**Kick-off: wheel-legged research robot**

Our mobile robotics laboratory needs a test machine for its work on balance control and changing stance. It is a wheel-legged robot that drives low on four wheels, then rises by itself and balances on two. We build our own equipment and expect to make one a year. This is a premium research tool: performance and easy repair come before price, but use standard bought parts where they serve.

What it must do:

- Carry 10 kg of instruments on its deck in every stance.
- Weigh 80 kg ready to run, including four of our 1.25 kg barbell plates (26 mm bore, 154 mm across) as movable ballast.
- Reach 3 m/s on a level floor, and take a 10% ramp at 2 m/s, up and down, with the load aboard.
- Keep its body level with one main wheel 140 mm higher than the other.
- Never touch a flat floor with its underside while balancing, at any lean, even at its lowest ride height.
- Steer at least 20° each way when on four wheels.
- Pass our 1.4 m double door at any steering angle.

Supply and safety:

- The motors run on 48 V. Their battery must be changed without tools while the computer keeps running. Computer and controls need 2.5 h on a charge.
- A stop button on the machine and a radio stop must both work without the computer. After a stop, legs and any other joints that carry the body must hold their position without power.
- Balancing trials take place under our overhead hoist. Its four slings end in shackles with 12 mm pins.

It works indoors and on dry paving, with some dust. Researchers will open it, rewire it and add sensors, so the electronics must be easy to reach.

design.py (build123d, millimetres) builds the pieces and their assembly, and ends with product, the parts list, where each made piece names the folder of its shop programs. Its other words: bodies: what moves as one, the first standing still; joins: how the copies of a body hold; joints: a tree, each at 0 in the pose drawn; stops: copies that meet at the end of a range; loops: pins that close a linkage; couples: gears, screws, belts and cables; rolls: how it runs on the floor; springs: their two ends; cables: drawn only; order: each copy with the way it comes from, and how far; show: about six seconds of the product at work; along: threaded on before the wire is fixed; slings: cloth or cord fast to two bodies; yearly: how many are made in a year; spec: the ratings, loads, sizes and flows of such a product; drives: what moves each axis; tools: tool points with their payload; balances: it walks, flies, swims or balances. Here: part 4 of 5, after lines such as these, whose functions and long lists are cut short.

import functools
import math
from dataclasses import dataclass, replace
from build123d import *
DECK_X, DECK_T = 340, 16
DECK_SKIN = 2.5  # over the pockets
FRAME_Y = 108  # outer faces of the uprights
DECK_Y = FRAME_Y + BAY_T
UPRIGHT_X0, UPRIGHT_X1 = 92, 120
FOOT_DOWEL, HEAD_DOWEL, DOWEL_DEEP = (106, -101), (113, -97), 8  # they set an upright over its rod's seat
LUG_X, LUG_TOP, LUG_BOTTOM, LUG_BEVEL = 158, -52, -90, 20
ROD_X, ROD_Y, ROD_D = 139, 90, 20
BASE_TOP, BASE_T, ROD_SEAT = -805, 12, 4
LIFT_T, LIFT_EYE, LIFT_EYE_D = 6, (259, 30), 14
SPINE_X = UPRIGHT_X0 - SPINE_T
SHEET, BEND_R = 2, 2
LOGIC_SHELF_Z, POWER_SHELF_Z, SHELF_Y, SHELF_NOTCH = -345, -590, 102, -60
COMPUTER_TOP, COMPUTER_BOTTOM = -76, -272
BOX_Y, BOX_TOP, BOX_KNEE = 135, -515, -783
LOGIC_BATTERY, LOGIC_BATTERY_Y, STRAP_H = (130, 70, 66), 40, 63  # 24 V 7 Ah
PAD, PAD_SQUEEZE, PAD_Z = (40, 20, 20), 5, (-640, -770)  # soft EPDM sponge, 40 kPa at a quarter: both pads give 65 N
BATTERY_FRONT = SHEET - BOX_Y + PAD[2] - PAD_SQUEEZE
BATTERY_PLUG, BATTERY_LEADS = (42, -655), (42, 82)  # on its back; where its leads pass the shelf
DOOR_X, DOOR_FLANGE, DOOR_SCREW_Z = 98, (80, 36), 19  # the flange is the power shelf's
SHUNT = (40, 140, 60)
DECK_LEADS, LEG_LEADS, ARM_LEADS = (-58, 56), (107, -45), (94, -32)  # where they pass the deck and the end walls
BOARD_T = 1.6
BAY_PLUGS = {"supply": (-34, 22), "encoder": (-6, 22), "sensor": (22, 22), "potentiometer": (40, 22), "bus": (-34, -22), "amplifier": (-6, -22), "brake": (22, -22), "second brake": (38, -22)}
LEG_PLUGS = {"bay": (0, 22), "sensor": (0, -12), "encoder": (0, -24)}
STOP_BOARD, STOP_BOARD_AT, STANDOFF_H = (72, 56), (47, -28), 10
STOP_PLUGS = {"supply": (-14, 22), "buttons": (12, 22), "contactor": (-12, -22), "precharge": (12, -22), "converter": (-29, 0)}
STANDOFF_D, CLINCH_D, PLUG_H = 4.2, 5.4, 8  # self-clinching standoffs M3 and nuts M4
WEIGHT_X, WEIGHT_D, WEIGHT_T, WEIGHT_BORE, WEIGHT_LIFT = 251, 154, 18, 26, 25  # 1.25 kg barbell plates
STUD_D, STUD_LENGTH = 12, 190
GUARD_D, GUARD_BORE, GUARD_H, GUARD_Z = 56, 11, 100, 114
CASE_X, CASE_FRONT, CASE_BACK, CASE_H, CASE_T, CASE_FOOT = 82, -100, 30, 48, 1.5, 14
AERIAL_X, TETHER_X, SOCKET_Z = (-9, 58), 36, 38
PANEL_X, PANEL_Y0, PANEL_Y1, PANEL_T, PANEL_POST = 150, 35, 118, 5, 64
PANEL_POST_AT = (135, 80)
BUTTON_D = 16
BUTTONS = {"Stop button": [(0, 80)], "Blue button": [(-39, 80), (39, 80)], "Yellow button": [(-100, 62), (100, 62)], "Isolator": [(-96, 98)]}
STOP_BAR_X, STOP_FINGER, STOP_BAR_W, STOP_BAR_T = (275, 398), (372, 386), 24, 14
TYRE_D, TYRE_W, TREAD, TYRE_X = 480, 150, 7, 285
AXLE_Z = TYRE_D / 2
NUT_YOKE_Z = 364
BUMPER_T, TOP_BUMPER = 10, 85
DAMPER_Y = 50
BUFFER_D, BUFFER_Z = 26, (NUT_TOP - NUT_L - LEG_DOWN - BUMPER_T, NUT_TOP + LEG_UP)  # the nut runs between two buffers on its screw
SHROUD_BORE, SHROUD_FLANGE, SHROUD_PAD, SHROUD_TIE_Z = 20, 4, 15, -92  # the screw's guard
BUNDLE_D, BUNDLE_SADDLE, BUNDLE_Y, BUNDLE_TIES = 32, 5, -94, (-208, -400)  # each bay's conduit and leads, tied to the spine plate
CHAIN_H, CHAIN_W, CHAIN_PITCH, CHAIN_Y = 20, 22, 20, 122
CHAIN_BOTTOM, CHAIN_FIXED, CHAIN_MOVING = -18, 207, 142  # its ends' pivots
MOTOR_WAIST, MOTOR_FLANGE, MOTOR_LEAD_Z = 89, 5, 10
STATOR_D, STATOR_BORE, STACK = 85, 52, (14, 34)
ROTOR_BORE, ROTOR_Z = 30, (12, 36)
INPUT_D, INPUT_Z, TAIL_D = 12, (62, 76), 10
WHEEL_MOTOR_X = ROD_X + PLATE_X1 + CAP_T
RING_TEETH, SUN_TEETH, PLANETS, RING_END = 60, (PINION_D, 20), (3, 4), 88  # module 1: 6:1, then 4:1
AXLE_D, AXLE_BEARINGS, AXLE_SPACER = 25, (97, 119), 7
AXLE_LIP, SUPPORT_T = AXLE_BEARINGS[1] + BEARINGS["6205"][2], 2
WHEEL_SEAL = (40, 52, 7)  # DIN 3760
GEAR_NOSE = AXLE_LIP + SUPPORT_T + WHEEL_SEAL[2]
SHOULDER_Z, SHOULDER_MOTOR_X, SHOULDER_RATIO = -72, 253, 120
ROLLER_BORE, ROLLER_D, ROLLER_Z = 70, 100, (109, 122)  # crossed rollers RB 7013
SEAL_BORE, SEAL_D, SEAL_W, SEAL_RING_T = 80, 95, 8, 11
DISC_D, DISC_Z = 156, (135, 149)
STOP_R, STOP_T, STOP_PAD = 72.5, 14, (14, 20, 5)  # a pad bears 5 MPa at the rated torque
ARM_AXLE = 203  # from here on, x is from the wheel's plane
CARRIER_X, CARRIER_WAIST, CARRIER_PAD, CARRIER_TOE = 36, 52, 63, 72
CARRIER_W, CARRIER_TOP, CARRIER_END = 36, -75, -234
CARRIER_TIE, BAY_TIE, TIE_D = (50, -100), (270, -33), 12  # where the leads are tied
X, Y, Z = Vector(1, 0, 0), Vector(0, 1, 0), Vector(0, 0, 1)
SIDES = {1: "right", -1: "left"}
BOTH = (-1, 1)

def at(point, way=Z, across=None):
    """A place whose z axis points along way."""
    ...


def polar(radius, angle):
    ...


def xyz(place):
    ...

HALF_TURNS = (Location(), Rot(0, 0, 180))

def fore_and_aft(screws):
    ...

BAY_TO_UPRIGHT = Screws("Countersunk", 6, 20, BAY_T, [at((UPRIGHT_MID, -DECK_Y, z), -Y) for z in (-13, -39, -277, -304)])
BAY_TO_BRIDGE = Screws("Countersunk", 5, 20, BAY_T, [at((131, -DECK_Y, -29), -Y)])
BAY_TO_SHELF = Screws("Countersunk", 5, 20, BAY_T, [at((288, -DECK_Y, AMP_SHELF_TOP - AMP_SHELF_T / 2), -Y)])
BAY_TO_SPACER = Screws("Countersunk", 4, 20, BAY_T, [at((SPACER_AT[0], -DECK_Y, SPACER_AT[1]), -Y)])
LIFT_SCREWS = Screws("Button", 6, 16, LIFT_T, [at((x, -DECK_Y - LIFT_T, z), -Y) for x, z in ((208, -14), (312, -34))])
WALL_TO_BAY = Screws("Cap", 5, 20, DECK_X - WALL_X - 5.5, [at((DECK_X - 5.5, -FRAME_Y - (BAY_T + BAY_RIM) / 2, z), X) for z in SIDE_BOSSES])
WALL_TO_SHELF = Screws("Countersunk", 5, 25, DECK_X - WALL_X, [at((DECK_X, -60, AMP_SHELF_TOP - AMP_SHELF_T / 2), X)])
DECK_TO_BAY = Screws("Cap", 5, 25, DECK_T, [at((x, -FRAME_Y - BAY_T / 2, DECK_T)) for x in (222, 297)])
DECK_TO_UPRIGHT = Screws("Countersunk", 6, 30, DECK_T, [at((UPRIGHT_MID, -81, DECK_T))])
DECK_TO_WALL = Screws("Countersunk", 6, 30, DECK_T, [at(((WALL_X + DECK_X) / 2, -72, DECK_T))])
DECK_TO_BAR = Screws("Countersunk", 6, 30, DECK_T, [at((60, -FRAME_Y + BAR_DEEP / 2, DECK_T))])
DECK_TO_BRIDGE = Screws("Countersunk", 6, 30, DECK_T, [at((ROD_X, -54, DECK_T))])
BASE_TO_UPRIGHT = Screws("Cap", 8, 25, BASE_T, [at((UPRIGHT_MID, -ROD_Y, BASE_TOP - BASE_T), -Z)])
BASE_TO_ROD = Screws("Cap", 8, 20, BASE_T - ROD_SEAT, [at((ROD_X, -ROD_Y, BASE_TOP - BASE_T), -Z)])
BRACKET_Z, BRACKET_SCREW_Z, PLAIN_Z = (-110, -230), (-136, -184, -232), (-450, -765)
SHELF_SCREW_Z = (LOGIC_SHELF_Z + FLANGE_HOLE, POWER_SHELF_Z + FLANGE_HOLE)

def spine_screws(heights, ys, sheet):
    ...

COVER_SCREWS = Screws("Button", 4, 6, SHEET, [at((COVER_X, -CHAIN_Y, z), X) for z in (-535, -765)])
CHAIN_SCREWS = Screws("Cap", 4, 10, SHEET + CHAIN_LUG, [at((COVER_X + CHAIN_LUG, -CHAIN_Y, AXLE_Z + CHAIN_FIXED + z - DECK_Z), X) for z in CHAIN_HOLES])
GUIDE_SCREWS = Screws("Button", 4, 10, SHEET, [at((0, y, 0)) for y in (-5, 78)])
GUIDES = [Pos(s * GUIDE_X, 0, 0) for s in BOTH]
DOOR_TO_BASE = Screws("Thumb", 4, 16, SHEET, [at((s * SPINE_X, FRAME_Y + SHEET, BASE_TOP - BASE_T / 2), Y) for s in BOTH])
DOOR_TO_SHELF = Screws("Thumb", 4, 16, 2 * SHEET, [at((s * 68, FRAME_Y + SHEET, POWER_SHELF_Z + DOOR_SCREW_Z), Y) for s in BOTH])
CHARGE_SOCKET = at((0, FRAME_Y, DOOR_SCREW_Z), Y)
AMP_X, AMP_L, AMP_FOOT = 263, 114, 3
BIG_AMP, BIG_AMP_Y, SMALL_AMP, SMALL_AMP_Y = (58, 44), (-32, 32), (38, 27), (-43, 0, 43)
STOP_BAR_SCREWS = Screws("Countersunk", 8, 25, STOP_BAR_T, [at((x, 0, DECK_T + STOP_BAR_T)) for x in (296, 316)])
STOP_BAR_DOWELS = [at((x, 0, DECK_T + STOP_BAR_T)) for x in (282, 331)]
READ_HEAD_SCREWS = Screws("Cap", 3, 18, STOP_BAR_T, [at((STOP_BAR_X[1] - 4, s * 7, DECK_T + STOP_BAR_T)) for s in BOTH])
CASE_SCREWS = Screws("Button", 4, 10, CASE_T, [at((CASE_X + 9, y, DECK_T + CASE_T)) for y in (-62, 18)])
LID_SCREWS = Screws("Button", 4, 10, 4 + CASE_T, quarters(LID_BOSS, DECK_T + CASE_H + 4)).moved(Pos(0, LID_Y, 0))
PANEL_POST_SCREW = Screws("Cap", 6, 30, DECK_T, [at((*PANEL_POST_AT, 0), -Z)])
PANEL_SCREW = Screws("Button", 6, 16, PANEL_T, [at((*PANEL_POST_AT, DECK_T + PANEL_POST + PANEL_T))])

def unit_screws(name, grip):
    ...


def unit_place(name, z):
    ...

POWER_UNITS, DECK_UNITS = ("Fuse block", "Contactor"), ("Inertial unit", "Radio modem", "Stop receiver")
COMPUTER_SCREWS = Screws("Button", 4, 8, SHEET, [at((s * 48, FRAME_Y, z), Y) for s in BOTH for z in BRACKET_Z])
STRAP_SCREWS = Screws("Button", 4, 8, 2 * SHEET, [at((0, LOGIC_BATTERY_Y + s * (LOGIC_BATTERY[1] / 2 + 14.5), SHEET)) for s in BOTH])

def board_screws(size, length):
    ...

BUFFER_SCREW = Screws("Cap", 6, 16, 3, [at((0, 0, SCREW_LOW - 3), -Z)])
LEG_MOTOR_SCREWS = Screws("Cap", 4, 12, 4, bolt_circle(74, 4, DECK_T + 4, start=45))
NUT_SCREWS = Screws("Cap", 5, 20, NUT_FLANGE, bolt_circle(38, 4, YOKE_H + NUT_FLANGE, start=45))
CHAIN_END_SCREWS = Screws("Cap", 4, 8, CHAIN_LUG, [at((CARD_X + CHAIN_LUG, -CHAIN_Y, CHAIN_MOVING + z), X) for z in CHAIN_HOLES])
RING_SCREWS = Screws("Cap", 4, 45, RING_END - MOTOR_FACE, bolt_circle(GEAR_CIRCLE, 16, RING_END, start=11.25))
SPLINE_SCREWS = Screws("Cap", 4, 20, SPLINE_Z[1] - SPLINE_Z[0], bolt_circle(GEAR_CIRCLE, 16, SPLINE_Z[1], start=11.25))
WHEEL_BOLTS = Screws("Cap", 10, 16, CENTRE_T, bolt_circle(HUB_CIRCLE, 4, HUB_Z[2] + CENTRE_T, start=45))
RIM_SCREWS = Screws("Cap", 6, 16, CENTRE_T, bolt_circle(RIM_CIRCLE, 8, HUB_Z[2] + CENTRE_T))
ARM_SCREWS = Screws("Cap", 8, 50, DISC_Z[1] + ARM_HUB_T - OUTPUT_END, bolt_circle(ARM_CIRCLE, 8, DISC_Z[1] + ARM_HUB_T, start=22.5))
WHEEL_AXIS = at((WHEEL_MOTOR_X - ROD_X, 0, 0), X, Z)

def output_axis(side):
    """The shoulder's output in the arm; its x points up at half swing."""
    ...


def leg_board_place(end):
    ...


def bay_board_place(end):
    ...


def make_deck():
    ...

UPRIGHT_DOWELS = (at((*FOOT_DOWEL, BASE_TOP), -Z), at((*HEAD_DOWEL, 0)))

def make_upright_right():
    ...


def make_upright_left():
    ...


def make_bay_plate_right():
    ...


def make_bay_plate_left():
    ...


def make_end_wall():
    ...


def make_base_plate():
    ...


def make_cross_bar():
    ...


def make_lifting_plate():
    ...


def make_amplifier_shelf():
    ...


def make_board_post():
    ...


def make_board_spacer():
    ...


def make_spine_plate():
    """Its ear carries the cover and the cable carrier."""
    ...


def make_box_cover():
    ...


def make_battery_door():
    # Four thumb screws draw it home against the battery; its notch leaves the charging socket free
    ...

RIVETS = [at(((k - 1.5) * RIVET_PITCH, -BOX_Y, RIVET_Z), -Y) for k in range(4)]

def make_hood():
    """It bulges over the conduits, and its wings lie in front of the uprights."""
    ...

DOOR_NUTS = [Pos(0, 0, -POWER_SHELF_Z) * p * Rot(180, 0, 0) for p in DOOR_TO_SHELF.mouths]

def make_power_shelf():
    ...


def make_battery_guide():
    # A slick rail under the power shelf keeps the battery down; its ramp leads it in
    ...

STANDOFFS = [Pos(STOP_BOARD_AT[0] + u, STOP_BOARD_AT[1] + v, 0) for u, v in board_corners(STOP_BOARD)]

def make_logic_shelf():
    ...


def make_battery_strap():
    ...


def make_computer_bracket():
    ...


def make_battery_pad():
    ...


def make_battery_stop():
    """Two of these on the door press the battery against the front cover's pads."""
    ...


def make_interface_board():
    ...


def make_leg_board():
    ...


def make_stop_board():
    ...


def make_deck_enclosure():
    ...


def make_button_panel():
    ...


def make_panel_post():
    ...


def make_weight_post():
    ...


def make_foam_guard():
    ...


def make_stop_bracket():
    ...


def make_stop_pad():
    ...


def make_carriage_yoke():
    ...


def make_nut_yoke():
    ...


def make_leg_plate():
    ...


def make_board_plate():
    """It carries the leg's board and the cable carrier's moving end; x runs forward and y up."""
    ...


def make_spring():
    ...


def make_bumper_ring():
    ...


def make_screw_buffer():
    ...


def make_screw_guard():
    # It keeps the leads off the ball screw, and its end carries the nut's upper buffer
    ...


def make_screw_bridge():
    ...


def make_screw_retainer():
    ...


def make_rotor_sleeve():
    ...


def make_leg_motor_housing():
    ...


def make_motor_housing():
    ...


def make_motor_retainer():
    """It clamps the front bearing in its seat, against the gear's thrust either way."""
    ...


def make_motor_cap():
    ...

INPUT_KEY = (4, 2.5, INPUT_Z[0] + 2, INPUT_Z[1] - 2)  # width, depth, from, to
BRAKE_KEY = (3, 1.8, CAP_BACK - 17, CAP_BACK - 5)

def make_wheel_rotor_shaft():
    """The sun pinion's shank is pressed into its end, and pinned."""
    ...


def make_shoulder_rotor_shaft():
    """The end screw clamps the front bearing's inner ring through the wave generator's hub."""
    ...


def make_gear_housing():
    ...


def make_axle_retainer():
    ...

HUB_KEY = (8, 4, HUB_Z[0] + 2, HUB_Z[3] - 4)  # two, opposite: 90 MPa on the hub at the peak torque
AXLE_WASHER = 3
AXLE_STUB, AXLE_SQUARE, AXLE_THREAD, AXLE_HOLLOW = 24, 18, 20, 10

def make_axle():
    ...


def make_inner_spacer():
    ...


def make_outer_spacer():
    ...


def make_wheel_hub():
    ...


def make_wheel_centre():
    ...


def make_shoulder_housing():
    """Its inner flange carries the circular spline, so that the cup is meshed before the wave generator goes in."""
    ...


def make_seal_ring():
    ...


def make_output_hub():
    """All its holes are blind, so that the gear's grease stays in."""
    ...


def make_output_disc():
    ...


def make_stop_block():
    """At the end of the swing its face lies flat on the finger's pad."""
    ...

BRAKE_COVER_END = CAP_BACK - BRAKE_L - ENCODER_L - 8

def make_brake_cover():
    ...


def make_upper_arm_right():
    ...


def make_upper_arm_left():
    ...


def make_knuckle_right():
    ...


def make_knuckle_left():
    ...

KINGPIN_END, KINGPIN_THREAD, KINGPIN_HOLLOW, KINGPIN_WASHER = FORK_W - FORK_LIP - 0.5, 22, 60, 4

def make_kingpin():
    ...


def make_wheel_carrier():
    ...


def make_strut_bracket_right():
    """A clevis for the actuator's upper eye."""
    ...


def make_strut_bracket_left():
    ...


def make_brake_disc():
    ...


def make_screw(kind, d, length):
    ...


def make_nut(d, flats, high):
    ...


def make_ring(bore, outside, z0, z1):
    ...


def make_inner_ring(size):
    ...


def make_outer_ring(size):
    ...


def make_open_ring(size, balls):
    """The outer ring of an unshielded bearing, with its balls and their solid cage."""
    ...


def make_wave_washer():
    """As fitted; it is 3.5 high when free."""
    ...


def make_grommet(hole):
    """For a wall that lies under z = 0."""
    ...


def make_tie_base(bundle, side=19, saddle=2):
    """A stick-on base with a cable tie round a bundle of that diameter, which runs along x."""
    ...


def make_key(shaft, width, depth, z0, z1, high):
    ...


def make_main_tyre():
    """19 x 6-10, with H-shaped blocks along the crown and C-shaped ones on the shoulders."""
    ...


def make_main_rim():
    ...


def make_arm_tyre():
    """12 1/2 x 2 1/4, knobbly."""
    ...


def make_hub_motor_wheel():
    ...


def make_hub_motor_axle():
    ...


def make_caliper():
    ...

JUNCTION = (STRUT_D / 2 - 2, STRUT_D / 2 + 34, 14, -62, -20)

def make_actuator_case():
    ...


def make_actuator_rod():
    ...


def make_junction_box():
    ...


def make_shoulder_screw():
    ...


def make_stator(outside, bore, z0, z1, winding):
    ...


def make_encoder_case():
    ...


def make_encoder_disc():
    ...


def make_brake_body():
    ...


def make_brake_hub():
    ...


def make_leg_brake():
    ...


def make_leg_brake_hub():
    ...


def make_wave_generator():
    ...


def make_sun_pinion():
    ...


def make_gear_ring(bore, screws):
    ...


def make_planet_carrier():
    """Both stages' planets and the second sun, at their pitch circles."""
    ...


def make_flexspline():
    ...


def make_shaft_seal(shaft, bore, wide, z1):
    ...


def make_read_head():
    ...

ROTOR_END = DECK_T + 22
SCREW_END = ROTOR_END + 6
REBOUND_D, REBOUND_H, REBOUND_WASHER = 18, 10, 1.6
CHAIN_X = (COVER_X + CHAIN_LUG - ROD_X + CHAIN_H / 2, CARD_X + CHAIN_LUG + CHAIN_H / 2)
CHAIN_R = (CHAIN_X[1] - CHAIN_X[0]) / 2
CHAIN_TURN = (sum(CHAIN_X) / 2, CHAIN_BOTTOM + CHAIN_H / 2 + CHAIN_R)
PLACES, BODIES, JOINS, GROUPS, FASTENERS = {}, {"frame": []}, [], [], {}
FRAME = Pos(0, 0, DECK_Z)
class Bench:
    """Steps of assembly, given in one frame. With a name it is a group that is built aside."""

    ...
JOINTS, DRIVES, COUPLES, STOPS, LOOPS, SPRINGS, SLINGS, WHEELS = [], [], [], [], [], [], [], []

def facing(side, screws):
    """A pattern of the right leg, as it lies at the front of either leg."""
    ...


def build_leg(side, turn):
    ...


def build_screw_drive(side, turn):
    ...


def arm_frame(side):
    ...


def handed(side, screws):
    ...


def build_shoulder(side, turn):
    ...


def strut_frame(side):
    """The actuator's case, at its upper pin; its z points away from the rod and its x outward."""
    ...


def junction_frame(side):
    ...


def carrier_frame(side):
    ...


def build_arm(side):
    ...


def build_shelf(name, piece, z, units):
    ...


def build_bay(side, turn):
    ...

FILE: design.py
def build_deck():
    deck = Bench("deck", FRAME)
    plate = deck.put("Deck")
    deck.several("Grommet 25", [Pos(0, y, DECK_T) for y in DECK_LEADS], Z, 6, join=(plate, "snap"))
    deck.several("Grommet 14", [Pos(s * LEG_LEADS[0], LEG_LEADS[1], DECK_T) for s in BOTH], Z, 6, join=(plate, "snap"))
    deck.several("Cross bar", HALF_TURNS, -Z, 10)
    deck.screw(fore_and_aft(DECK_TO_BAR).moved(*HALF_TURNS))
    for unit in DECK_UNITS:
        deck.put(unit, Z, 10, unit_place(unit, DECK_T))
        deck.screw(unit_screws(unit, DECK_SKIN).moved(unit_place(unit, DECK_T)))
    case = Bench("enclosure", FRAME)
    sheet = case.put("Deck enclosure")
    case.several("Clinch nut M4", [p * Rot(180, 0, 0) for p in LID_SCREWS.mouths], -Z, 4, join=(sheet, "press"))
    for piece, x, nut in (("Straight aerial", AERIAL_X[0], "Thin nut M6"), ("Bent aerial", AERIAL_X[1], "Thin nut M6"), ("Tether socket", TETHER_X, "Thin nut M12")):
        case.put(piece, -Y, 14, Pos(x, CASE_FRONT, SOCKET_Z) if "aerial" in piece else at((x, CASE_FRONT, SOCKET_Z), -Y))
        case.put(nut, Y, 14, at((x, CASE_FRONT + CASE_T, SOCKET_Z), Y, Z))
    deck.fit(case, Z, 30)
    deck.put("Enclosure lid", Z, 10)
    deck.screw(LID_SCREWS)
    for side in SIDES:
        deck.screw(handed(side, CASE_SCREWS))
        deck.put("Panel post", Z, 10, Pos(side * PANEL_POST_AT[0], PANEL_POST_AT[1], DECK_T))
        deck.screw(handed(side, PANEL_POST_SCREW))
    return deck


def assemble():
    robot = Bench(None, FRAME)
    sides = list(zip(SIDES, HALF_TURNS))
    base, spines = robot.put("Base plate"), {}
    for side, turn in sides:
        half, name = robot.moved(FRAME * turn), SIDES[side]
        rods = [Pos(ROD_X, s * ROD_Y, 0) for s in BOTH]
        half.several("Guide rod", [p * Pos(0, 0, BASE_TOP - ROD_SEAT) for p in rods], Z, 8)
        half.screw(fore_and_aft(BASE_TO_ROD))
        half.several("Bumper ring", [p * Pos(0, 0, BASE_TOP) for p in rods], Z, 750, join=(base, "glue"))
        half.fit(build_leg(side, turn), Z, 820)
        tops = [half.copy("Top bumper", p * Pos(0, 0, LUG_BOTTOM - TOP_BUMPER)) for p in rods]  # with the rings on the base, they back up the screw's buffers
        half.step(tops, Z, 115)
        for top, piece, place, end in zip(tops, ("Upright right", "Upright left"), HALF_TURNS, (1, -1)):
            post = Bench(f"{name} {piece.lower()}", FRAME * turn)
            upright = post.put(piece, place=place)
            for dowel in UPRIGHT_DOWELS:
                (x, y, z), way = dowel.position, Plane(dowel).z_dir
                post.put("Dowel 6x16", way, 10, at((x, end * y, z), way) * Pos(0, 0, -DOWEL_DEEP), join=(upright, "press"))
            half.fit(post, Z, 30)
            JOINS.append([top, upright, "glue"])
        half.screw(fore_and_aft(BASE_TO_UPRIGHT))
        spines[side] = robot.put("Spine plate", -X * side, 10, Pos(0 if side > 0 else -SPINE_X - UPRIGHT_X0, 0, 0))
        if side > 0:
            robot.put("Shunt regulator", -X, 10)  # in the open, well away from both batteries
        for z, foot in zip(PLAIN_Z, (SHEET * (side > 0), 0)):
            half.screw(spine_screws([z], (-ROD_Y, ROD_Y), foot))
    power, sheet = build_shelf("power shelf", "Power shelf", POWER_SHELF_Z, POWER_UNITS)
    power.several("Clinch nut M4", DOOR_NUTS, -Y, 4, join=(sheet, "press"))
    power.put("Grommet 25", Z, 6, Pos(*BATTERY_LEADS, 0), join=(sheet, "snap"))
    power.put("Charging socket", Y, 18, CHARGE_SOCKET)
    power.put("Thin nut M16", -Y, 16, at((0, FRAME_Y - SHEET, DOOR_SCREW_Z), -Y, X))
    power.several("Battery guide", GUIDES, -Z, 8)
    power.screw(GUIDE_SCREWS.moved(*GUIDES))
    logic, sheet = build_shelf("logic shelf", "Logic shelf", LOGIC_SHELF_Z, ["Converter"])
    logic.several("Standoff M3", [p * Pos(0, 0, -SHEET) for p in STANDOFFS], -Z, 10, join=(sheet, "press"))
    logic.several("Clinch nut M4", [p * Rot(180, 0, 0) for p in STRAP_SCREWS.mouths], -Z, 4, join=(sheet, "press"))
    logic.put("Stop board", Z, 8, Pos(*STOP_BOARD_AT, STANDOFF_H - SHEET))
    logic.screw(board_screws(STOP_BOARD, 8).moved(Pos(*STOP_BOARD_AT, STANDOFF_H - SHEET)))
    logic.put("Computer battery", Z, 30, Pos(0, LOGIC_BATTERY_Y, 0))
    logic.put("Battery strap", Z, 70)
    logic.screw(STRAP_SCREWS)
    for shelf, z in zip((power, logic), SHELF_SCREW_Z[::-1]):
        robot.fit(shelf, Y, 250)
        for end in BOTH:
            for side in SIDES:
                pattern = handed(side, spine_screws([z], [end * ROD_Y], SHEET))
                robot.screw(pattern)
                if shelf is power and end > 0:  # in over the door's flange
                    robot.steps[-1] = {"put": robot.steps[-1]["put"], "path": [xyz(-X * side * (pattern.length + 2)), xyz(Z * DOOR_FLANGE[1]), xyz(Y * 40)]}
    robot.put("Computer bracket", Y, 40)
    for side in SIDES:
        robot.screw(handed(side, spine_screws(BRACKET_SCREW_Z, [ROD_Y], SHEET)))
        robot.screw(handed(side, spine_screws(BRACKET_SCREW_Z, [-ROD_Y], 0)))
    robot.put("Computer", -Y, 220)
    robot.screw(COMPUTER_SCREWS)
    for side in SIDES:
        robot.several("Bundle tie", [at((side * SPINE_X, BUNDLE_Y, z), -X * side, Z) for z in BUNDLE_TIES], -X * side, 5, join=(spines[side], "glue"))
    screws = {}
    for side, turn in sides:
        half = robot.moved(FRAME * turn)
        drive, screws[side] = build_screw_drive(side, turn)
        half.fit(drive, Z, 490)
        half.moved(turn * Pos(ROD_X, 0, AXLE_Z + NUT_YOKE_Z), f"{SIDES[side]} nut").screw(NUT_SCREWS)
        plates = {1: half.put("Bay plate right", -Y, 10), -1: half.put("Bay plate left", Y, 10, HALF_TURNS[1])}
        robot.put("Tie base", Y, 10, at((side * BAY_TIE[0], DECK_SKIN - DECK_Y, BAY_TIE[1]), Y, X), join=(plates[side], "glue"))
        for pattern in (BAY_TO_UPRIGHT, BAY_TO_BRIDGE):
            half.screw(fore_and_aft(pattern))
        half.fit(build_bay(side, turn), X, 140)
        for pattern in (BAY_TO_SHELF, BAY_TO_SPACER):
            half.screw(fore_and_aft(pattern))
        half.fit(build_shoulder(side, turn), X, 135)
        for pattern in (WALL_TO_BAY, WALL_TO_SHELF):
            half.screw(fore_and_aft(pattern))
    robot.fit(build_deck(), Z, 50)
    for pattern in (DECK_TO_UPRIGHT, DECK_TO_WALL, DECK_TO_BRIDGE, DECK_TO_BAY):
        robot.screw(fore_and_aft(pattern).moved(*HALF_TURNS))
    for side, turn in sides:
        half, name = robot.moved(FRAME * turn), SIDES[side]
        spindle = half.moved(FRAME * turn * Pos(ROD_X, 0, 0), f"{name} screw")
        rotor = spindle.put("Leg rotor", Z, 28)
        spindle.put("Thin nut M10", Z, 8, Pos(0, 0, ROTOR_END), join=(screws[side], "glue"))  # thread locker
        spindle.put("Encoder magnet", Z, 4, Pos(0, 0, SCREW_END), join=(screws[side], "glue"))
        motor = Bench(f"{name} leg motor", FRAME * Pos(side * ROD_X, 0, DECK_T))
        housing = motor.put("Leg motor housing")
        motor.put("Leg encoder", -Z, 42, join=(housing, "glue"))
        stator = motor.put("Leg stator", -Z, 30, join=(housing, "glue"))
        robot.fit(motor, Z, 40)
        robot.screw(LEG_MOTOR_SCREWS.moved(Pos(side * ROD_X, 0, 0)))
        DRIVES.append({"joint": f"{name} leg", "by": [stator, rotor], "rated": 560, "peak": 1900, "speed": 285, "brake": True})
        bracket = Bench(f"{name} stop bracket", FRAME * turn)
        bar = bracket.put("Stop bracket")
        for end in BOTH:
            bracket.put("Stop pad", Y * end, 5, at((sum(STOP_FINGER) / 2, end * STOP_BAR_W / 2, DECK_T - 1 - STOP_PAD[1] / 2), Y * end, X), join=(bar, "glue"))
        bracket.put("Read head", -Z, 8)
        bracket.screw(READ_HEAD_SCREWS)
        half.several("Dowel 8x26", [p * Pos(0, 0, -28) for p in STOP_BAR_DOWELS], Z, 16, join=("Deck-1", "press"))
        half.fit(bracket, Z, 30)
        half.screw(STOP_BAR_SCREWS)
        stack = half.moved(FRAME * turn * Pos(WEIGHT_X, 0, DECK_T))
        stud = stack.put("Stud", Z, DECK_T + 2, Pos(0, 0, STUD_LENGTH - DECK_T), join=("Deck-1", "glue"))  # thread locker
        stack.put("Weight post", Z, STUD_LENGTH)
        for k in range(2):
            stack.put("Weight plate", Z, STUD_LENGTH, Pos(0, 0, WEIGHT_LIFT + k * WEIGHT_T))
        top = WEIGHT_LIFT + 2 * WEIGHT_T
        stack.put("Wide washer M12", Z, 120, Pos(0, 0, top))
        stack.put("Lock nut M12", Z, 120, Pos(0, 0, top + 3))
        stack.put("Foam guard", Z, 90, Pos(0, 0, GUARD_Z - DECK_T), join=(stud, "press"))
        for end in BOTH:
            half.put("Lifting plate", Y * end, 8, at((LIFT_EYE[0], end * (DECK_Y + LIFT_T / 2) + LIFT_T / 2, LIFT_EYE[1]), -Y, X))
            half.screw(LIFT_SCREWS if end < 0 else LIFT_SCREWS.mirrored(Plane.XZ))
    buttons = Bench("button panel", FRAME * Pos(0, 0, DECK_T + PANEL_POST))
    buttons.put("Button panel")
    for piece, spots in BUTTONS.items():
        buttons.several(piece, [Pos(*spot, PANEL_T) for spot in spots], Z, 40)
        buttons.several("Thin nut M16", [at((*spot, 0), -Z) for spot in spots], -Z, 36)
    robot.fit(buttons, Z, 40)
    for side in SIDES:
        robot.screw(handed(side, PANEL_SCREW))
    cover, door = Bench("cover", FRAME), Bench("door", FRAME)
    sheet = cover.put("Box cover")
    cover.several("Battery pad", [at((0, SHEET - BOX_Y, z), Y, X) for z in PAD_Z], Y, 8, join=(sheet, "glue"))
    cover.put("Hood", Z, 30)
    cover.several("Rivet", RIVETS, -Y, 10)  # blind rivets, set from outside
    robot.fit(cover, -Y, 30)
    for side in SIDES:
        robot.screw(handed(side, COVER_SCREWS))
    robot.put("Motor battery", Y, FRAME_Y - BATTERY_FRONT + 10)  # it is changed the same way, by its handle
    sheet = door.put("Battery door")
    door.several("Battery stop", [Pos(0, 0, z) for z in PAD_Z], -Y, 8, join=(sheet, "glue"))
    robot.fit(door, Y, 35)
    for pattern in (DOOR_TO_BASE, DOOR_TO_SHELF):
        robot.screw(pattern)
    for side, turn in sides:
        name = SIDES[side]
        leg, rear = turn * Pos(ROD_X, 0, AXLE_Z), robot.moved(FRAME * turn)
        fixed, moving = robot.moved(leg), robot.moved(leg, f"{name} carriage")
        ends = [bench.put("Carrier end", -Y * side, 30, Pos(x, -side * CHAIN_Y, z)) for bench, x, z in zip((fixed, moving), CHAIN_X, (CHAIN_FIXED, CHAIN_MOVING))]
        robot.screw(handed(side, CHAIN_SCREWS))
        moving.screw(facing(side, CHAIN_END_SCREWS))
        chain = fixed.put("Cable carrier", -Z, 20, Pos(0, -side * CHAIN_Y, 0))
        JOINS.extend([chain, end, "snap"] for end in ends)
        SLINGS.append([chain, "frame", f"{name} carriage"])  # a chain of hinged links that rolls as the leg slides
        wheel = Bench(f"{name} wheel", leg * WHEEL_AXIS, f"{name} wheel")
        middle = Pos(0, 0, TYRE_X - WHEEL_MOTOR_X)
        wheel.put("Main rim", place=middle)
        WHEELS.append([f"{name} wheel", wheel.put("Main tyre", Z, 160, middle)])
        wheel.put("Wheel centre", Z, 24)
        wheel.screw(RIM_SCREWS)
        rear.fit(wheel, X, 160)
        robot.moved(wheel.frame, wheel.body).screw(WHEEL_BOLTS)
    for side in SIDES:
        robot.fit(build_arm(side), X * side, 14)
        robot.moved(arm_frame(side) * output_axis(side), f"{SIDES[side]} arm").screw(ARM_SCREWS)
    return GROUPS + robot.steps


ORDER = assemble()


def copies(name, piece):
    return [piece.moved(place) for place in PLACES[name]]


def screws(name):
    pattern = FASTENERS[name]
    return copies(name, make_screw(pattern.kind, pattern.d, pattern.length))


# ================================================================ product
AL6061, AL7075, AL5052, SHAFT_STEEL = "aluminium 6061-T6", "aluminium 7075-T6", "aluminium 5052-H32", "alloy steel 42CrMo4"
BLACK, DARK = "#2f2726 anodised", "black plastic"
MOTOR = "frameless servo motor 85 x 20, 48 V 620 W, 1.7 N m, 5 N m peak, with Hall sensors"
LEG_MOTOR = "frameless servo motor 50 x 14, 48 V 180 W, 0.5 N m, 1.7 N m peak, with Hall sensors"
ENCODER = "modular encoder 36 mm, 2048 lines, 5 V, with line driver"
BRAKE = "spring-applied brake 68 mm, 2 N m, 24 V 11 W"
LEG_BRAKE = "spring-applied brake 56 mm, 1.3 N m, 24 V 7 W"
PLANETARY = "planetary gear set 85 mm, two stages, 24:1, 110 N m, with a shank pinion"
STRAIN_WAVE = "strain wave gear set, size 25, 120:1"
CROSSED_ROLLERS = "crossed roller bearing 70 x 100 x 13"
BALL_SCREW = "ball screw 16 x 5 with flanged nut, end machined"
HUB_MOTOR = "geared hub motor 48 V 150 W with Hall sensors and a 203 mm rim, single-sided"
ACTUATOR = "linear actuator 48 V 100 W, 1000 N, with ball screw, spring-applied brake 24 V 5 W and potentiometer 5 kOhm"
DAMPER = "hydraulic damper with a through rod, 76 mm stroke"
SENSOR = "linear potentiometer 5 kOhm, 76 mm stroke"
ANGULAR = "angular contact ball bearing 7001, 12 x 28 x 8, sealed"
AXLE_BEARING = "deep groove ball bearing 6205-2RS, 25 x 52 x 15, sealed"
MOTOR_BEARING = "deep groove ball bearing 6002-2RZ, 15 x 32 x 9, sealed"


def made(folder, material, finish=None):
    return {"folder": folder, "material": material, "finish": finish or material.split()[0]}


def bought(name, grams=None, finish="steel", **more):
    return {"bought": name} | ({"grams": grams, "finish": finish} if grams else {}) | more


def male(d, pitch, start, end):
    return {"male": True, "d": d, "pitch": pitch, "from": xyz(start), "to": xyz(end)}


def female(d, pitch, start, end):
    return male(d, pitch, start, end) | {"male": False}


BUSHING = [male(BUTTON_D, 1, (0, 0, 0), (0, 0, -14))]
AERIAL_THREAD = [male(6, 0.75, (0, 0, 0), (0, 8, 0))]
STANDARDS = {"Cap": "ISO4762", "Button": "ISO7380", "Countersunk": "ISO10642"}

# ================================================================ cables
# Supply rails
#   48 V, 80 A: motor battery > main fuse > contactor > fuse block, on 16 mm2. Every amplifier has a fuse and a pair of cores of its own, in the conduit to its bay:
#       20 A and 2.5 mm2 for the large ones, 7.5 A and 0.75 mm2 for the small ones. The computer keeps the sum of their currents under 80 A.
#       The shunt regulator takes what the motors give back: 650 J at a stop from full speed, 200 W down a 10% slope at 2 m/s.
#   24 V, 8 A: computer battery > stop board with its fuse and the key switch's relay, which feeds the converter, the contactor's coil and the four interface boards with their brakes.
#       Released brakes are held at half voltage, so the rail takes 56 W and lasts 3 h. The interface boards measure it, and the computer parks the robot on four wheels before it runs out.
#   12 V, 5 A: converter > computer and radio modem.  5 V, 0.5 A: a regulator on each interface board > encoders and the leg board.
#   The socket in the power shelf's flange charges both batteries.
# On each side                            driver or input                         cable
#   wheel motor, 13 A, 38 A peak          front 20 A amplifier                    beside the conduit, then through the cable carrier
#   shoulder motor, 8 A, 19 A peak        rear 20 A amplifier, limited to 19 A    over the brake cover
#   leg motor, 4 A, 13 A peak             front 6 A amplifier                     through the deck
#   steering actuator, 2 A, 6 A peak      middle 6 A amplifier                    2 x 0.5 mm2, across the shoulder to the junction box
#   hub motor, 3 A, 9 A peak              rear 6 A amplifier                      3 x 0.75 and 5 x 0.14 mm2, the same way, and on down the arm
#   caliper, 0.4 A                        front interface board, brake            7 x 0.25 mm2, the same way, and on down the arm
#   actuator's brake, 0.2 A               front interface board, second brake     in the caliper's cable, as far as the junction box
#   actuator's potentiometer              front interface board, potentiometer    likewise
#   shoulder brake, 0.5 A                 rear interface board, brake             into the brake cover
#   leg brake, 0.3 A                      rear interface board, second brake      across the bay
#   wheel encoder and spring sensor       leg board > front interface board       yellow and grey loops
#   leg encoder, multi-turn               front interface board                   yellow and green, through the deck
#   rotor encoder and read head           rear interface board                    into the brake cover; through the end wall
# Two CAN buses run from the computer to the interface boards, and on, with the enable line, from amplifier to amplifier. The yellow buttons are inputs of the computer.
# The stop button and the stop receiver lie in series with the stop board's relay. Either one drops the contactor and the RELEASE line, without which
# the interface boards' gates disable every amplifier and let every brake close: legs, shoulders, steering and arm wheels stay where they are.
# The main wheels stay free, so the robot balances only under its hoist. A blue button starts again, if the contactor's mirror contact shows it open.
CABLES = []


def lying(body, frame, *points, side=1):
    return [(body, (frame * Pos(side * x, y, z)).position) for x, y, z in points]


def framed(*points, side=1):
    return lying("frame", FRAME, *points, side=side)


def plugged(body, board, spot, rise=9):
    """From a board's plug straight out."""
    return lying(body, board, (*spot, BOARD_T + PLUG_H), (*spot, BOARD_T + PLUG_H + rise))


def cable(d, colour, *runs):
    bodies, points = zip(*(station for run in runs for station in run))
    ways = [(b - a).normalized() for a, b in zip(points, points[1:])]
    headings = [(before + after).normalized() for before, after in zip(ways[:1] + ways, ways + ways[-1:])]
    CABLES.append({"d": d, "finish": f"{colour} rubber", "through": [[body, xyz(p), xyz(h)] for body, p, h in zip(bodies, points, headings)]})


BUNDLE_X = SPINE_X - BUNDLE_SADDLE - BUNDLE_D / 2
BUNDLE = ((BUNDLE_X, BUNDLE_Y, BUNDLE_TIES[1]), (BUNDLE_X - 8, BUNDLE_Y, LOGIC_SHELF_Z), (BUNDLE_X - 5, BUNDLE_Y, -275), (BUNDLE_X, BUNDLE_Y, BUNDLE_TIES[0]), (BUNDLE_X + 1, -86, -158), (78, -63, -117), (104, -42, -96), (ROD_X, -SHROUD_PAD - BUNDLE_SADDLE - BUNDLE_D / 2, SHROUD_TIE_Z))


def strand(outward, back):
    """A lead's way in the bundle, up the spine and past the screw's guard, that far off the bundle's middle."""
    middle = [Vector(p) for p in BUNDLE]
    ways = [Z] + [(b - a).normalized() for a, b in zip(middle, middle[2:])] + [X]
    sides = [Y.cross(way).normalized() for way in ways]
    return [tuple(p + side * outward + way.cross(side) * back) for p, way, side in zip(middle, ways, sides)]


def wire_centre():
    board = FRAME * Pos(*STOP_BOARD_AT, LOGIC_SHELF_Z + STANDOFF_H - SHEET)
    stop = {name: plugged("frame", board, spot) for name, spot in STOP_PLUGS.items()}
    (x, y), plug, socket = BATTERY_LEADS, BATTERY_PLUG[1], (FRAME_Y - 16, POWER_SHELF_Z + DOOR_SCREW_Z)
    for colour, k in (("red", -4), ("black", 4)):
        cable(7, colour, framed((x + k, y + 2, plug), (x + k, y, POWER_SHELF_Z - 10), (x + k, y, POWER_SHELF_Z + 10), (34 + k, 54, -534), (18 + k, 4, -520), (10 + k, -30, -532), (10 + k, -38, -558)))
    cable(4, "red", framed((2, *socket), (4, 78, -570), (20, 74, -560), (32, 92, -556), (x, y + 10, -572), (x, y + 8, POWER_SHELF_Z), (x, y + 10, plug)))
    cable(4, "red", framed((-3, *socket), (-3, 82, -569), (-8, 76, -545), (-20, 98, -450), (-30, 110, -352), (-30, 102, -320), (-30, 88, -312), (-30, 75, -312)))
    cable(7, "red", framed((-54, -28, -558), (-54, -24, -530), (-54, -2, -502), (-54, 20, -516), (-54, 22, -532)))
    cable(7, "red", framed((-34, 46, -532), (-34, 44, -515), (-26, 22, -490), (-14, -14, -504), (-10, -26, -540), (-10, -26, -558)))
    cable(7, "black", framed((56, -26, -558), (56, -26, -540), (60, -20, -500), (60, -20, PLAIN_Z[0] - SHUNT[2] / 2)))
    cable(5, "blue", stop["contactor"], framed((22, -62, -304), (0, -78, -326), (-4, -78, -420), (-50, 10, -470), (-64, 48, -510), (-64, 50, -532)))
    cable(3, "red", stop["precharge"], framed((46, -58, -306), (24, -76, -328), (14, -76, -430), (-4, -50, -520), (-4, -48, -558)))
    cable(4, "red", stop["supply"], framed((33, -8, -296), (33, -3, -287), (33, 5, -285)))
    cable(3, "red", stop["converter"], framed((-4, -26, -302), (-26, -24, -316), (-27, -24, -325)))
    cable(4, "red", framed((-50, -30, -325), (-50, -30, -300), (-44, -22, -262), (-40, -6, -246), (-40, 6, -245)))
    cable(6, "grey", stop["buttons"], framed((56, -22, -285), (52, -56, -230), (48, -56, -130), (32, -40, -60), (10, 20, -36), (2, 54, -8), (2, 56, 20), (1, 70, 37), (0, 80, 49)))
    for (x0, y0), (x1, y1) in (((0, 80), (39, 80)), ((0, 80), (-39, 80)), ((-39, 80), (-96, 98))):
        way = math.copysign(4, x1 - x0)
        cable(2.5, "white", framed((x0 + way, y0, 49), (x0 + way, y0, 43), ((x0 + x1) / 2, (y0 + y1) / 2, 29), (x1 - way, y1, 43), (x1 - way, y1, 49)))
    for side in SIDES:
        cable(2.5, "white", framed((98, 62, 49), (96, 62, 40), (60, 62, 28), (18, 62, 30), (4, 62, 16), (4, 62, -10), (12, 66, -60), (12, 66, COMPUTER_TOP), side=side))
    cable(3, "yellow", framed((27, -50, 29), (16, -52, 29), (6, -55, 18), (6, -54, -10), (0, 0, -26), (-6, 52, -8), (-6, 56, 20), (-3, 72, 39), (-2, 78, 49)))
    cable(3, "red", framed((27, -60, 29), (16, -61, 29), (6, -62, 18), (6, -62, -20), (22, -66, -80), (28, -72, -200), (34, -54, -270), (50, -14, -300)), [(body, point - X * 5) for body, point in stop["buttons"][::-1]])
    cable(4, "grey", framed((-27, -50, 30), (-17, -52, 30), (-6, -56, 18), (-6, -56, -30), (-14, -40, -80), (-16, -8, -100), (-16, 6, -101)))
    cable(3, "blue", framed((0, -18, 31), (0, -40, 31), (0, -52, 18), (0, -52, -30), (-4, -60, -130), (0, -30, -190), (4, -6, -200), (4, 6, -200)))
    cable(5, "orange", framed((TETHER_X, -88, SOCKET_Z), (TETHER_X - 2, -80, SOCKET_Z), (16, -68, 34), (0, -64, 10), (0, -64, -24), (10, -40, -76), (16, -8, -92), (16, 6, -93)))
    for x, side in zip(AERIAL_X, (0, 1)):
        cable(2.5, "black", framed((x, -92, SOCKET_Z), (x, -84, SOCKET_Z), (side * 100 - 50, -72, 30), (side * 100 - 50, -63, 28)))
    cable(7, "orange", framed((TETHER_X, -120, SOCKET_Z), (TETHER_X - 2, -138, SOCKET_Z - 4), (12, -160, -10), (-8, -160, -52), (-38, -156, -56), (-62, -150, 0), (-76, -140, 110), (-86, -120, 280), (-84, -105, 410)))  # the tether

def wire_side(side, turn):
    name = SIDES[side]
    carriage, leg, bay = f"{name} carriage", Pos(side * ROD_X, 0, AXLE_Z), functools.partial(framed, side=side)
    fore, aft = ({plug: plugged("frame", FRAME * turn * bay_board_place(end * side), spot) for plug, spot in BAY_PLUGS.items()} for end in BOTH)
    card = {plug: plugged(carriage, turn * Pos(ROD_X, 0, AXLE_Z) * leg_board_place(-side), spot, 3) for plug, spot in LEG_PLUGS.items()}
    on_leg = functools.partial(lying, carriage, leg, side=side)
    plugs = AMP_X - AMP_L / 2 + 11

    def amplifier(y, z):
        return bay((plugs, y, z), (plugs - 10, y, z))

    def beside(run, x):
        return [(body, point + X * side * x) for body, point in run]

    # power: the conduit, and a pair from its mouth to each amplifier
    mouth = (164, -33, -90)
    cable(20, "black", bay((32, -42, -558), (32, -48, -524), (37, -76, -478), (52, -90, -438), *strand(-5.5, 2), mouth))
    for d, (y, z), way, socket in (
        (7, (-3.5, 3.5), ((184, -38, -100), (192, -36, -132), (194, -32, -152)), (-26, -168)),
        (7, (3.5, 3.5), ((183, -27, -99), (190, -16, -128), (192, 4, -154)), (14, -168)),
        (5, (-5.5, -3), ((175, -39, -104), (183, -38, -140), (182, -36, -198)), (-32, -219)),
        (5, (0, -5), ((172, -32, -106), (180, -26, -142), (180, -6, -202)), (-6, -219)),
        (5, (5.5, -3), ((174, -25, -104), (181, -14, -138), (180, 22, -200)), (34, -219)),
    ):
        cable(d, "red", bay((mouth[0], mouth[1] + y, mouth[2] + z), *way), amplifier(*socket)[::-1])
    source = plugged("frame", FRAME * Pos(*STOP_BOARD_AT, LOGIC_SHELF_Z + STANDOFF_H - SHEET), STOP_PLUGS["converter"])
    behind = SHROUD_PAD + 2 + TIE_D / 2
    cable(5, "yellow" if side > 0 else "black", source, bay((14 + 8 * side, -40, -294), (32, -82, -306), (44, -110, -324), (62, -114, -312), *strand(7, -10)[2:], (166, -58, -102), (178, -92, -108), (196, -110, -112)), fore["supply"][::-1])
    cable(5, "red", source, bay((30 + 10 * side, -24, -284), (70, -8, -236), (76, 10, -150), (96, 20, -100), (ROD_X, behind, SHROUD_TIE_Z + 3), (168, 36, -92), (178, 84, -104), (194, 110, -112)), aft["supply"][::-1])
    inner = ROD_X + CHAIN_X[0]
    bend = [(CHAIN_TURN[0] + u, -CHAIN_Y, CHAIN_TURN[1] + v) for u, v in (polar(CHAIN_R, a) for a in range(180, 361, 45))]
    cable(8, "black", amplifier(-50, -166), bay((182, -49, -154), (166, -38, -118), *strand(10, 5)[::-1], (76, -108, -452), (96, -CHAIN_Y, -490), (inner + 2, -CHAIN_Y, -540), (inner + 3, -CHAIN_Y, -575), (inner, -CHAIN_Y, -620), (inner, -CHAIN_Y, -650)),
          on_leg((CHAIN_X[0], -CHAIN_Y, CHAIN_TURN[1] + 20), *bend, (CHAIN_X[1], -CHAIN_Y, CHAIN_TURN[1] + 20), (CHAIN_X[1], -CHAIN_Y, 110), (CHAIN_X[1] + 2, -CHAIN_Y, 160), (58, -96, 190), (58, -60, 160), (56, -6, 96), (55, 0, 62), (55, 0, 44)))
    lead = SHOULDER_MOTOR_X + MOTOR_LEAD_Z
    cable(6, "black", amplifier(46, -160), bay((188, 46, -140), (190, 44, -96), (194, 34, -46), (212, 12, -18), (lead - 22, 3, -7), (lead - 5, 0, -12), (lead, 0, -28)))
    cable(5, "black", amplifier(-48, -212), bay((182, -54, -200), (164, -57, -168), (163, -54, -136), (175, -50, -100), (170, -46, -52), (139, -42, -32), (112, -44, -22), (105, -46, 2), (105, -46, 20), (112, -53, 38), (128, -52, 44), (ROD_X, -40, 44), (ROD_X, -30, 44)))
    # signals
    for colour, k in (("yellow", -1.5), ("green", 1.5)):
        cable(2.5, colour, beside(fore["sensor"], k), bay((250, -106, -104 + 2 * k), (204, -104, -88 + 2 * k), (172, -94, -68 + 2 * k), (160, -62, -40 + k), (139, -50 + k, -29), (118, -50 + k, -22), (109.5, -45 + k, -4), (109, -44 + k, 18), (104, -30 + k, 50), (122, -8 + k, 68), (ROD_X - 2, k, 62), (ROD_X, k, 55)))
    cable(6, "grey", bay((62, 24, -108), (76, 24, -107), (104, 24, -100), (ROD_X, behind, SHROUD_TIE_Z - 3), (164, 36, -100), (172, 86, -112), (190, 116, -118)), beside(aft["supply"], 5)[::-1])
    cable(6, "grey", bay((56, 6, -262), (56, -8, -262), (78, -56, -280), (82, -89, -274), (81, -99, -246), *strand(11.5, -4.5)[3:], (162, -56, -110), (172, -94, -116), (192, -118, -118)), beside(fore["supply"], 5)[::-1])
    bow = ((258, -103, -112), (258, -103, -146), (230, -102, -170)) if side > 0 else ((226, -104, -126),)  # the right plug sits higher: spare length for the leg's full extension
    cable(5, "yellow", fore["encoder"], bay(*bow, (190, -100, -190), (172, -102, -280), (168, -114, -335), (170, -120, -405), (194, -112, -485)), on_leg((62, -90, 300)), card["bay"][::-1])
    slack = ((178, -98, -290), (164, -106, -361), (164, -112, -440)) if side > 0 else ((200, -102, -268), (192, -118, -284), (180, -124, -264), (160, -124, -256), (138, -124, -274), (132, -124, -337), (156, -122, -424))
    cable(4, "grey", beside(fore["encoder"], 5), bay(*((x + 4, y, z - 8) for x, y, z in bow), (197, -100, -194), *slack, (184, -116, -500)), on_leg((63, -95, 296)), [(body, point - Y * 5) for body, point in card["bay"][::-1]])
    cable(3, "black", on_leg((31, 0, 18), (35, 0, 40), (36, 0, 74), (52, -8, 110), (62, -50, 190), (64, -76, 220)), card["encoder"][::-1])
    cable(3, "grey", lying(f"{name} nut", leg, (8, -DAMPER_Y, 450), (20, -DAMPER_Y, 450), (42, -54, 420), side=side), on_leg((58, -50, 300), (64, -66, 246)), card["sensor"][::-1])
    for board, end in ((fore, -1), (aft, 1)):
        cable(2.5, "white", board["amplifier"], bay((252, end * 102, -152), (250, end * 82, -166), (250, end * 61, -166)))
        cable(2.5, "red", board["bus"], bay((238, end * 108, -128), (262, end * 104, -150), (266, end * 84, -174), (266, end * 61, -176)))
        if side > 0 or end > 0:
            cable(4, "blue", board["bus"], bay((226, end * 106, -170), (228, end * 90, -206), (240, end * 72, -214), (242, end * 62, -214)))
        else:  # its spare length hangs in a loop
            cable(6, "grey", board["bus"], bay((230, -112, -118), (246, -120, -168), (220, -130, -202), (197, -140, -250), (186, -152, -308), (154, -160, -348), (113, -162, -334), (103, -150, -282), (130, -136, -246), (169, -130, -240), (213, -128, -248), (250, -120, -254), (268, -100, -250), (262, -80, -226), (250, -62, -216)))
    for y in SMALL_AMP_Y[1:]:
        cable(2.5, "blue", amplifier(y - 14, -211), bay((plugs - 17, y - 21, -211)), amplifier(y - 28, -211)[::-1])
    cable(2.5, "green", fore["amplifier"], bay((224, -110, -122), (206, -102, -160), (212, -76, -176), (236, -61, -178)))
    cover = SHOULDER_MOTOR_X + BRAKE_COVER_END
    for plug, z in (("brake", -75), ("encoder", -69)):
        cable(3, "grey", aft[plug], bay((236, 104, z), (196, 86, z), (179, 42, z), (cover - 19, 5, z), (cover - 1, 0, z)))
    cable(3, "white", aft["second brake"], bay((262, 100, -84), (220, 98, -60), (184, 64, -54), (178, 20, -54), (ROD_X + 26.8, 8, -54)))
    cable(3, "grey", aft["sensor"], bay((284, 100, -74), (318, 96, -34), (333, 94, -32), (348, 92, -28), (376, 60, 8), (392, 24, 12), (394, 12, 12)))
    # across the shoulder and down the arm
    arm = functools.partial(lying, f"{name} arm", arm_frame(side), side=side)
    strut, junction = (functools.partial(lying, f"{name} actuator", frame(side)) for frame in (strut_frame, junction_frame))
    box, tie, splice = JUNCTION[1], DECK_SKIN - DECK_Y + 2 + TIE_D / 2, (268, -103, -72)
    for plug in ("second brake", "potentiometer"):  # they join the caliper's cable
        cable(2.5, "white", fore[plug], bay((282, -102, -114 + 30 * (BAY_PLUGS[plug][1] * side > 0)), splice))
    for d, colour, start, (j, k), spread in (
        (4, "red", amplifier(8, -215) + bay((186, 4, -216), (170, -30, -204), (170, -66, -170), (182, -62, -80), (214, -72, -32)), (2.9, 1.6), 6),
        (6, "black", amplifier(48, -215) + bay((182, 42, -216), (166, 0, -190), (164, -46, -164), (182, -58, -128), (192, -56, -80), (216, -70, -42)), (0, -2.9), -6),
        (5, "grey", fore["brake"] + bay(splice, (246, -103, -64), (232, -103, -48)), (-1.8, 2.5), 0),
    ):
        inside = bay((248, -104 + j, BAY_TIE[1] + k), (BAY_TIE[0], tie + j, BAY_TIE[1] + k), (296, -101 + j, -32 + k), (322, -94 + j, -32 + k), (348, -94 + j, -32 + k), (376, -108 + j, -44 + spread))
        loop = arm(*((x, y, z + spread) for x, y, z in ((12, -84, -36), (40, -130, -100), (76, -160, -126), (112, -120, -80), (118, -56, -20), (116, -10, -24))))  # slack for the whole swing
        cable(d, colour, start, inside, loop, junction((box - 10, -28 * side, -40 + spread), (box - 10, -14 * side, -40 + spread)))
    knuckle = functools.partial(lying, f"{name} knuckle", carrier_frame(side))
    tied = (CARRIER_W / 2 + 2 + TIE_D / 2) * side

    def down(k):
        """Bowed back, for the steering."""
        return junction((box - 20 + k, 8 * side, JUNCTION[3]), (box - 20 + k, 8 * side, -84)) + strut((10 + k, 44 * side, -140), (6 + k, 84 * side, -230)) + knuckle((52 + k, 56 * side, 20), (CARRIER_TIE[0] + k, 34 * side, -55), (CARRIER_TIE[0] + k, tied, CARRIER_TIE[1]))

    cable(6, "black", down(2.5), knuckle((62, 26 * side, -140), (82, 12 * side, -178), (70, 0, -ARM_AXLE + 2), (CARRIER_X + 18, 0, -ARM_AXLE), (CARRIER_X + 5, 0, -ARM_AXLE)))
    cable(3, "black", down(-3), knuckle((50, 27 * side, -160), (54, 36 * side, -232), (54, 32 * side, CARRIER_END - 14), (54, 22 * side, CARRIER_END - 16)))


wire_centre()
for half in zip(SIDES, HALF_TURNS):
    wire_side(*half)

if __name__ == "__main__":
    assembly = Compound(children=[
        *copies("Deck", make_deck()),  # Deck
        *copies("Upright right", make_upright_right()),  # Upright right
        *copies("Upright left", make_upright_left()),  # Upright left
        *copies("Cross bar", make_cross_bar()),  # Cross bar
        *copies("Lifting plate", make_lifting_plate()),  # Lifting plate
        *copies("Amplifier shelf", make_amplifier_shelf()),  # Amplifier shelf
        *copies("Board post", make_board_post()),  # Board post
        *copies("Board spacer", make_board_spacer()),  # Board spacer
        *copies("Panel post", make_panel_post()),  # Panel post
        *copies("Weight post", make_weight_post()),  # Weight post
        *copies("Stop bracket", make_stop_bracket()),  # Stop bracket
        *copies("Screw bridge", make_screw_bridge()),  # Screw bridge
        *copies("Rotor sleeve", make_rotor_sleeve()),  # Rotor sleeve
        *copies("Leg motor housing", make_leg_motor_housing()),  # Leg motor housing
        *copies("Motor housing", make_motor_housing()),  # Motor housing
        *copies("Motor cap", make_motor_cap()),  # Motor cap
        *copies("Motor retainer", make_motor_retainer()),  # Motor retainer
        *copies("Gear housing", make_gear_housing()),  # Gear housing
        *copies("Inner spacer", make_inner_spacer()),  # Inner spacer
        *copies("Outer spacer", make_outer_spacer()),  # Outer spacer
        *copies("Shoulder housing", make_shoulder_housing()),  # Shoulder housing
        *copies("Seal ring", make_seal_ring()),  # Seal ring
        *copies("Brake cover", make_brake_cover()),  # Brake cover
        *copies("Board plate", make_board_plate()),  # Board plate
        *copies("Strut bracket right", make_strut_bracket_right()),  # Strut bracket right
        *copies("Strut bracket left", make_strut_bracket_left()),  # Strut bracket left
        *copies("Bay plate right", make_bay_plate_right()),  # Bay plate right
        *copies("Bay plate left", make_bay_plate_left()),  # Bay plate left
        *copies("End wall", make_end_wall()),  # End wall
        *copies("Base plate", make_base_plate()),  # Base plate
        *copies("Carriage yoke", make_carriage_yoke()),  # Carriage yoke
        *copies("Nut yoke", make_nut_yoke()),  # Nut yoke
        *copies("Leg plate", make_leg_plate()),  # Leg plate
        *copies("Wheel hub", make_wheel_hub()),  # Wheel hub
        *copies("Wheel centre", make_wheel_centre()),  # Wheel centre
        *copies("Output hub", make_output_hub()),  # Output hub
        *copies("Output disc", make_output_disc()),  # Output disc
        *copies("Stop block", make_stop_block()),  # Stop block
        *copies("Upper arm right", make_upper_arm_right()),  # Upper arm right
        *copies("Upper arm left", make_upper_arm_left()),  # Upper arm left
        *copies("Knuckle right", make_knuckle_right()),  # Knuckle right
        *copies("Knuckle left", make_knuckle_left()),  # Knuckle left
        *copies("Wheel carrier", make_wheel_carrier()),  # Wheel carrier
        *copies("Spine plate", make_spine_plate()),  # Spine plate
        *copies("Box cover", make_box_cover()),  # Box cover
        *copies("Battery door", make_battery_door()),  # Battery door
        *copies("Deck enclosure", make_deck_enclosure()),  # Deck enclosure
        *copies("Power shelf", make_power_shelf()),  # Power shelf
        *copies("Logic shelf", make_logic_shelf()),  # Logic shelf
        *copies("Battery strap", make_battery_strap()),  # Battery strap
        *copies("Button panel", make_button_panel()),  # Button panel
        *copies("Computer bracket", make_computer_bracket()),  # Computer bracket
        *copies("Wheel rotor shaft", make_wheel_rotor_shaft()),  # Wheel rotor shaft
        *copies("Shoulder rotor shaft", make_shoulder_rotor_shaft()),  # Shoulder rotor shaft
        *copies("Axle", make_axle()),  # Axle
        *copies("Kingpin", make_kingpin()),  # Kingpin
        *copies("Screw retainer", make_screw_retainer()),  # Screw retainer
        *copies("Axle retainer", make_axle_retainer()),  # Axle retainer
        *copies("Brake disc", make_brake_disc()),  # Brake disc
        *copies("Hood", make_hood()),  # Hood
        *copies("Screw guard", make_screw_guard()),  # Screw guard
        *copies("Battery guide", make_battery_guide()),  # Battery guide
        *copies("Battery pad", make_battery_pad()),  # Battery pad
        *copies("Foam guard", make_foam_guard()),  # Foam guard
        *copies("Bumper ring", make_bumper_ring()),  # Bumper ring
        *copies("Screw buffer", make_screw_buffer()),  # Screw buffer
        *copies("Stop pad", make_stop_pad()),  # Stop pad
        *copies("Battery stop", make_battery_stop()),  # Battery stop
        *copies("Spring", make_spring()),  # Spring
        *copies("Interface board", make_interface_board()),  # Interface board
        *copies("Leg board", make_leg_board()),  # Leg board
        *copies("Stop board", make_stop_board()),  # Stop board
        *copies("Inner ring 7001", make_inner_ring("7001")),  # Inner ring 7001
        *copies("Outer ring 7001", make_outer_ring("7001")),  # Outer ring 7001
        *copies("Wave washer", make_wave_washer()),  # Wave washer
        *copies("Inner ring 6002", make_inner_ring("6002")),  # Inner ring 6002
        *copies("Outer ring 6002", make_outer_ring("6002")),  # Outer ring 6002
        *copies("Inner ring 6004", make_inner_ring("6004")),  # Inner ring 6004
        *copies("Outer ring 6004", make_open_ring("6004", 9)),  # Outer ring 6004
        *copies("Inner ring 6205", make_inner_ring("6205")),  # Inner ring 6205
        *copies("Outer ring 6205", make_outer_ring("6205")),  # Outer ring 6205
        *copies("Stator", make_stator(STATOR_D, STATOR_BORE, *STACK, 6)),  # Stator
        *copies("Rotor", make_ring(ROTOR_BORE, STATOR_BORE - 1, *ROTOR_Z)),  # Rotor
        *copies("Encoder case", make_encoder_case()),  # Encoder case
        *copies("Encoder disc", make_encoder_disc()),  # Encoder disc
        *copies("Brake", make_brake_body()),  # Brake
        *copies("Brake hub", make_brake_hub()),  # Brake hub
        *copies("Leg brake", make_leg_brake()),  # Leg brake
        *copies("Leg brake hub", make_leg_brake_hub()),  # Leg brake hub
        *copies("Sun pinion", make_sun_pinion()),  # Sun pinion
        *copies("Ring gear", make_gear_ring(RING_TEETH, RING_SCREWS)),  # Ring gear
        *copies("Planet carrier", make_planet_carrier()),  # Planet carrier
        *copies("Wave generator", make_wave_generator()),  # Wave generator
        *copies("Circular spline", make_gear_ring(63, SPLINE_SCREWS)),  # Circular spline
        *copies("Flexspline", make_flexspline()),  # Flexspline
        *copies("Crossed roller inner ring", make_ring(ROLLER_BORE, 84.9, *ROLLER_Z)),  # Crossed roller inner ring
        *copies("Crossed roller outer ring", make_ring(85.1, ROLLER_D, *ROLLER_Z)),  # Crossed roller outer ring
        *copies("Shaft seal", make_shaft_seal(SEAL_BORE, SEAL_D, SEAL_W, ROLLER_Z[1] + SEAL_RING_T)),  # Shaft seal
        *copies("Wheel seal", make_shaft_seal(*WHEEL_SEAL, GEAR_NOSE)),  # Wheel seal
        *copies("Encoder ring", make_ring(DISC_D + 0.04, DISC_D + 4, DISC_Z[0] + 2, DISC_Z[0] + 9)),  # Encoder ring
        *copies("Read head", make_read_head()),  # Read head
        *copies("Grommet 14", make_grommet(14)),  # Grommet 14
        *copies("Grommet 16", make_grommet(16)),  # Grommet 16
        *copies("Grommet 25", make_grommet(25)),  # Grommet 25
        *copies("Tie base", make_tie_base(TIE_D)),  # Tie base
        *copies("Bundle tie", make_tie_base(BUNDLE_D, 28, BUNDLE_SADDLE)),  # Bundle tie
        *copies("Key 3x3", make_key(TAIL_D, *BRAKE_KEY, 3)),  # Key 3x3
        *copies("Key 4x4", make_key(INPUT_D, *INPUT_KEY, 4)),  # Key 4x4
        *copies("Key 8x7", make_key(AXLE_D, *HUB_KEY, 7)),  # Key 8x7
        *copies("End washer", make_ring(4.3, 16, 0, 1)),  # End washer
        *copies("Support ring", make_ring(AXLE_D + 0.1, 35, 0, SUPPORT_T)),  # Support ring
        *copies("Washer M20", make_ring(21, 37, 0, AXLE_WASHER)),  # Washer M20
        *copies("Buffer washer", make_ring(6.4, BUFFER_D, 0, BUFFER_SCREW.grip)),  # Buffer washer
        *copies("Wide washer M6", make_ring(6.4, REBOUND_D, 0, REBOUND_WASHER)),  # Wide washer M6
        *copies("Rebound buffer", make_ring(5.8, REBOUND_D, 0, REBOUND_H)),  # Rebound buffer
        *copies("Axle nut", make_nut(AXLE_THREAD, 30, 10)),  # Axle nut
        *copies("Main rim", make_main_rim()),  # Main rim
        *copies("Main tyre", make_main_tyre()),  # Main tyre
        *copies("Arm tyre", make_arm_tyre()),  # Arm tyre
        *copies("Hub motor wheel", make_hub_motor_wheel()),  # Hub motor wheel
        *copies("Hub motor axle", make_hub_motor_axle()),  # Hub motor axle
        *copies("Caliper", make_caliper()),  # Caliper
        *copies("Actuator case", make_actuator_case()),  # Actuator case
        *copies("Actuator rod", make_actuator_rod()),  # Actuator rod
        *copies("Junction box", make_junction_box()),  # Junction box
        *copies("Shoulder screw", make_shoulder_screw()),  # Shoulder screw
        *copies("Washer M6", make_ring(6.4, 12, 0, 1.6)),  # Washer M6
        *copies("Thick washer M12", make_ring(13, 26, 0, KINGPIN_WASHER)),  # Thick washer M12
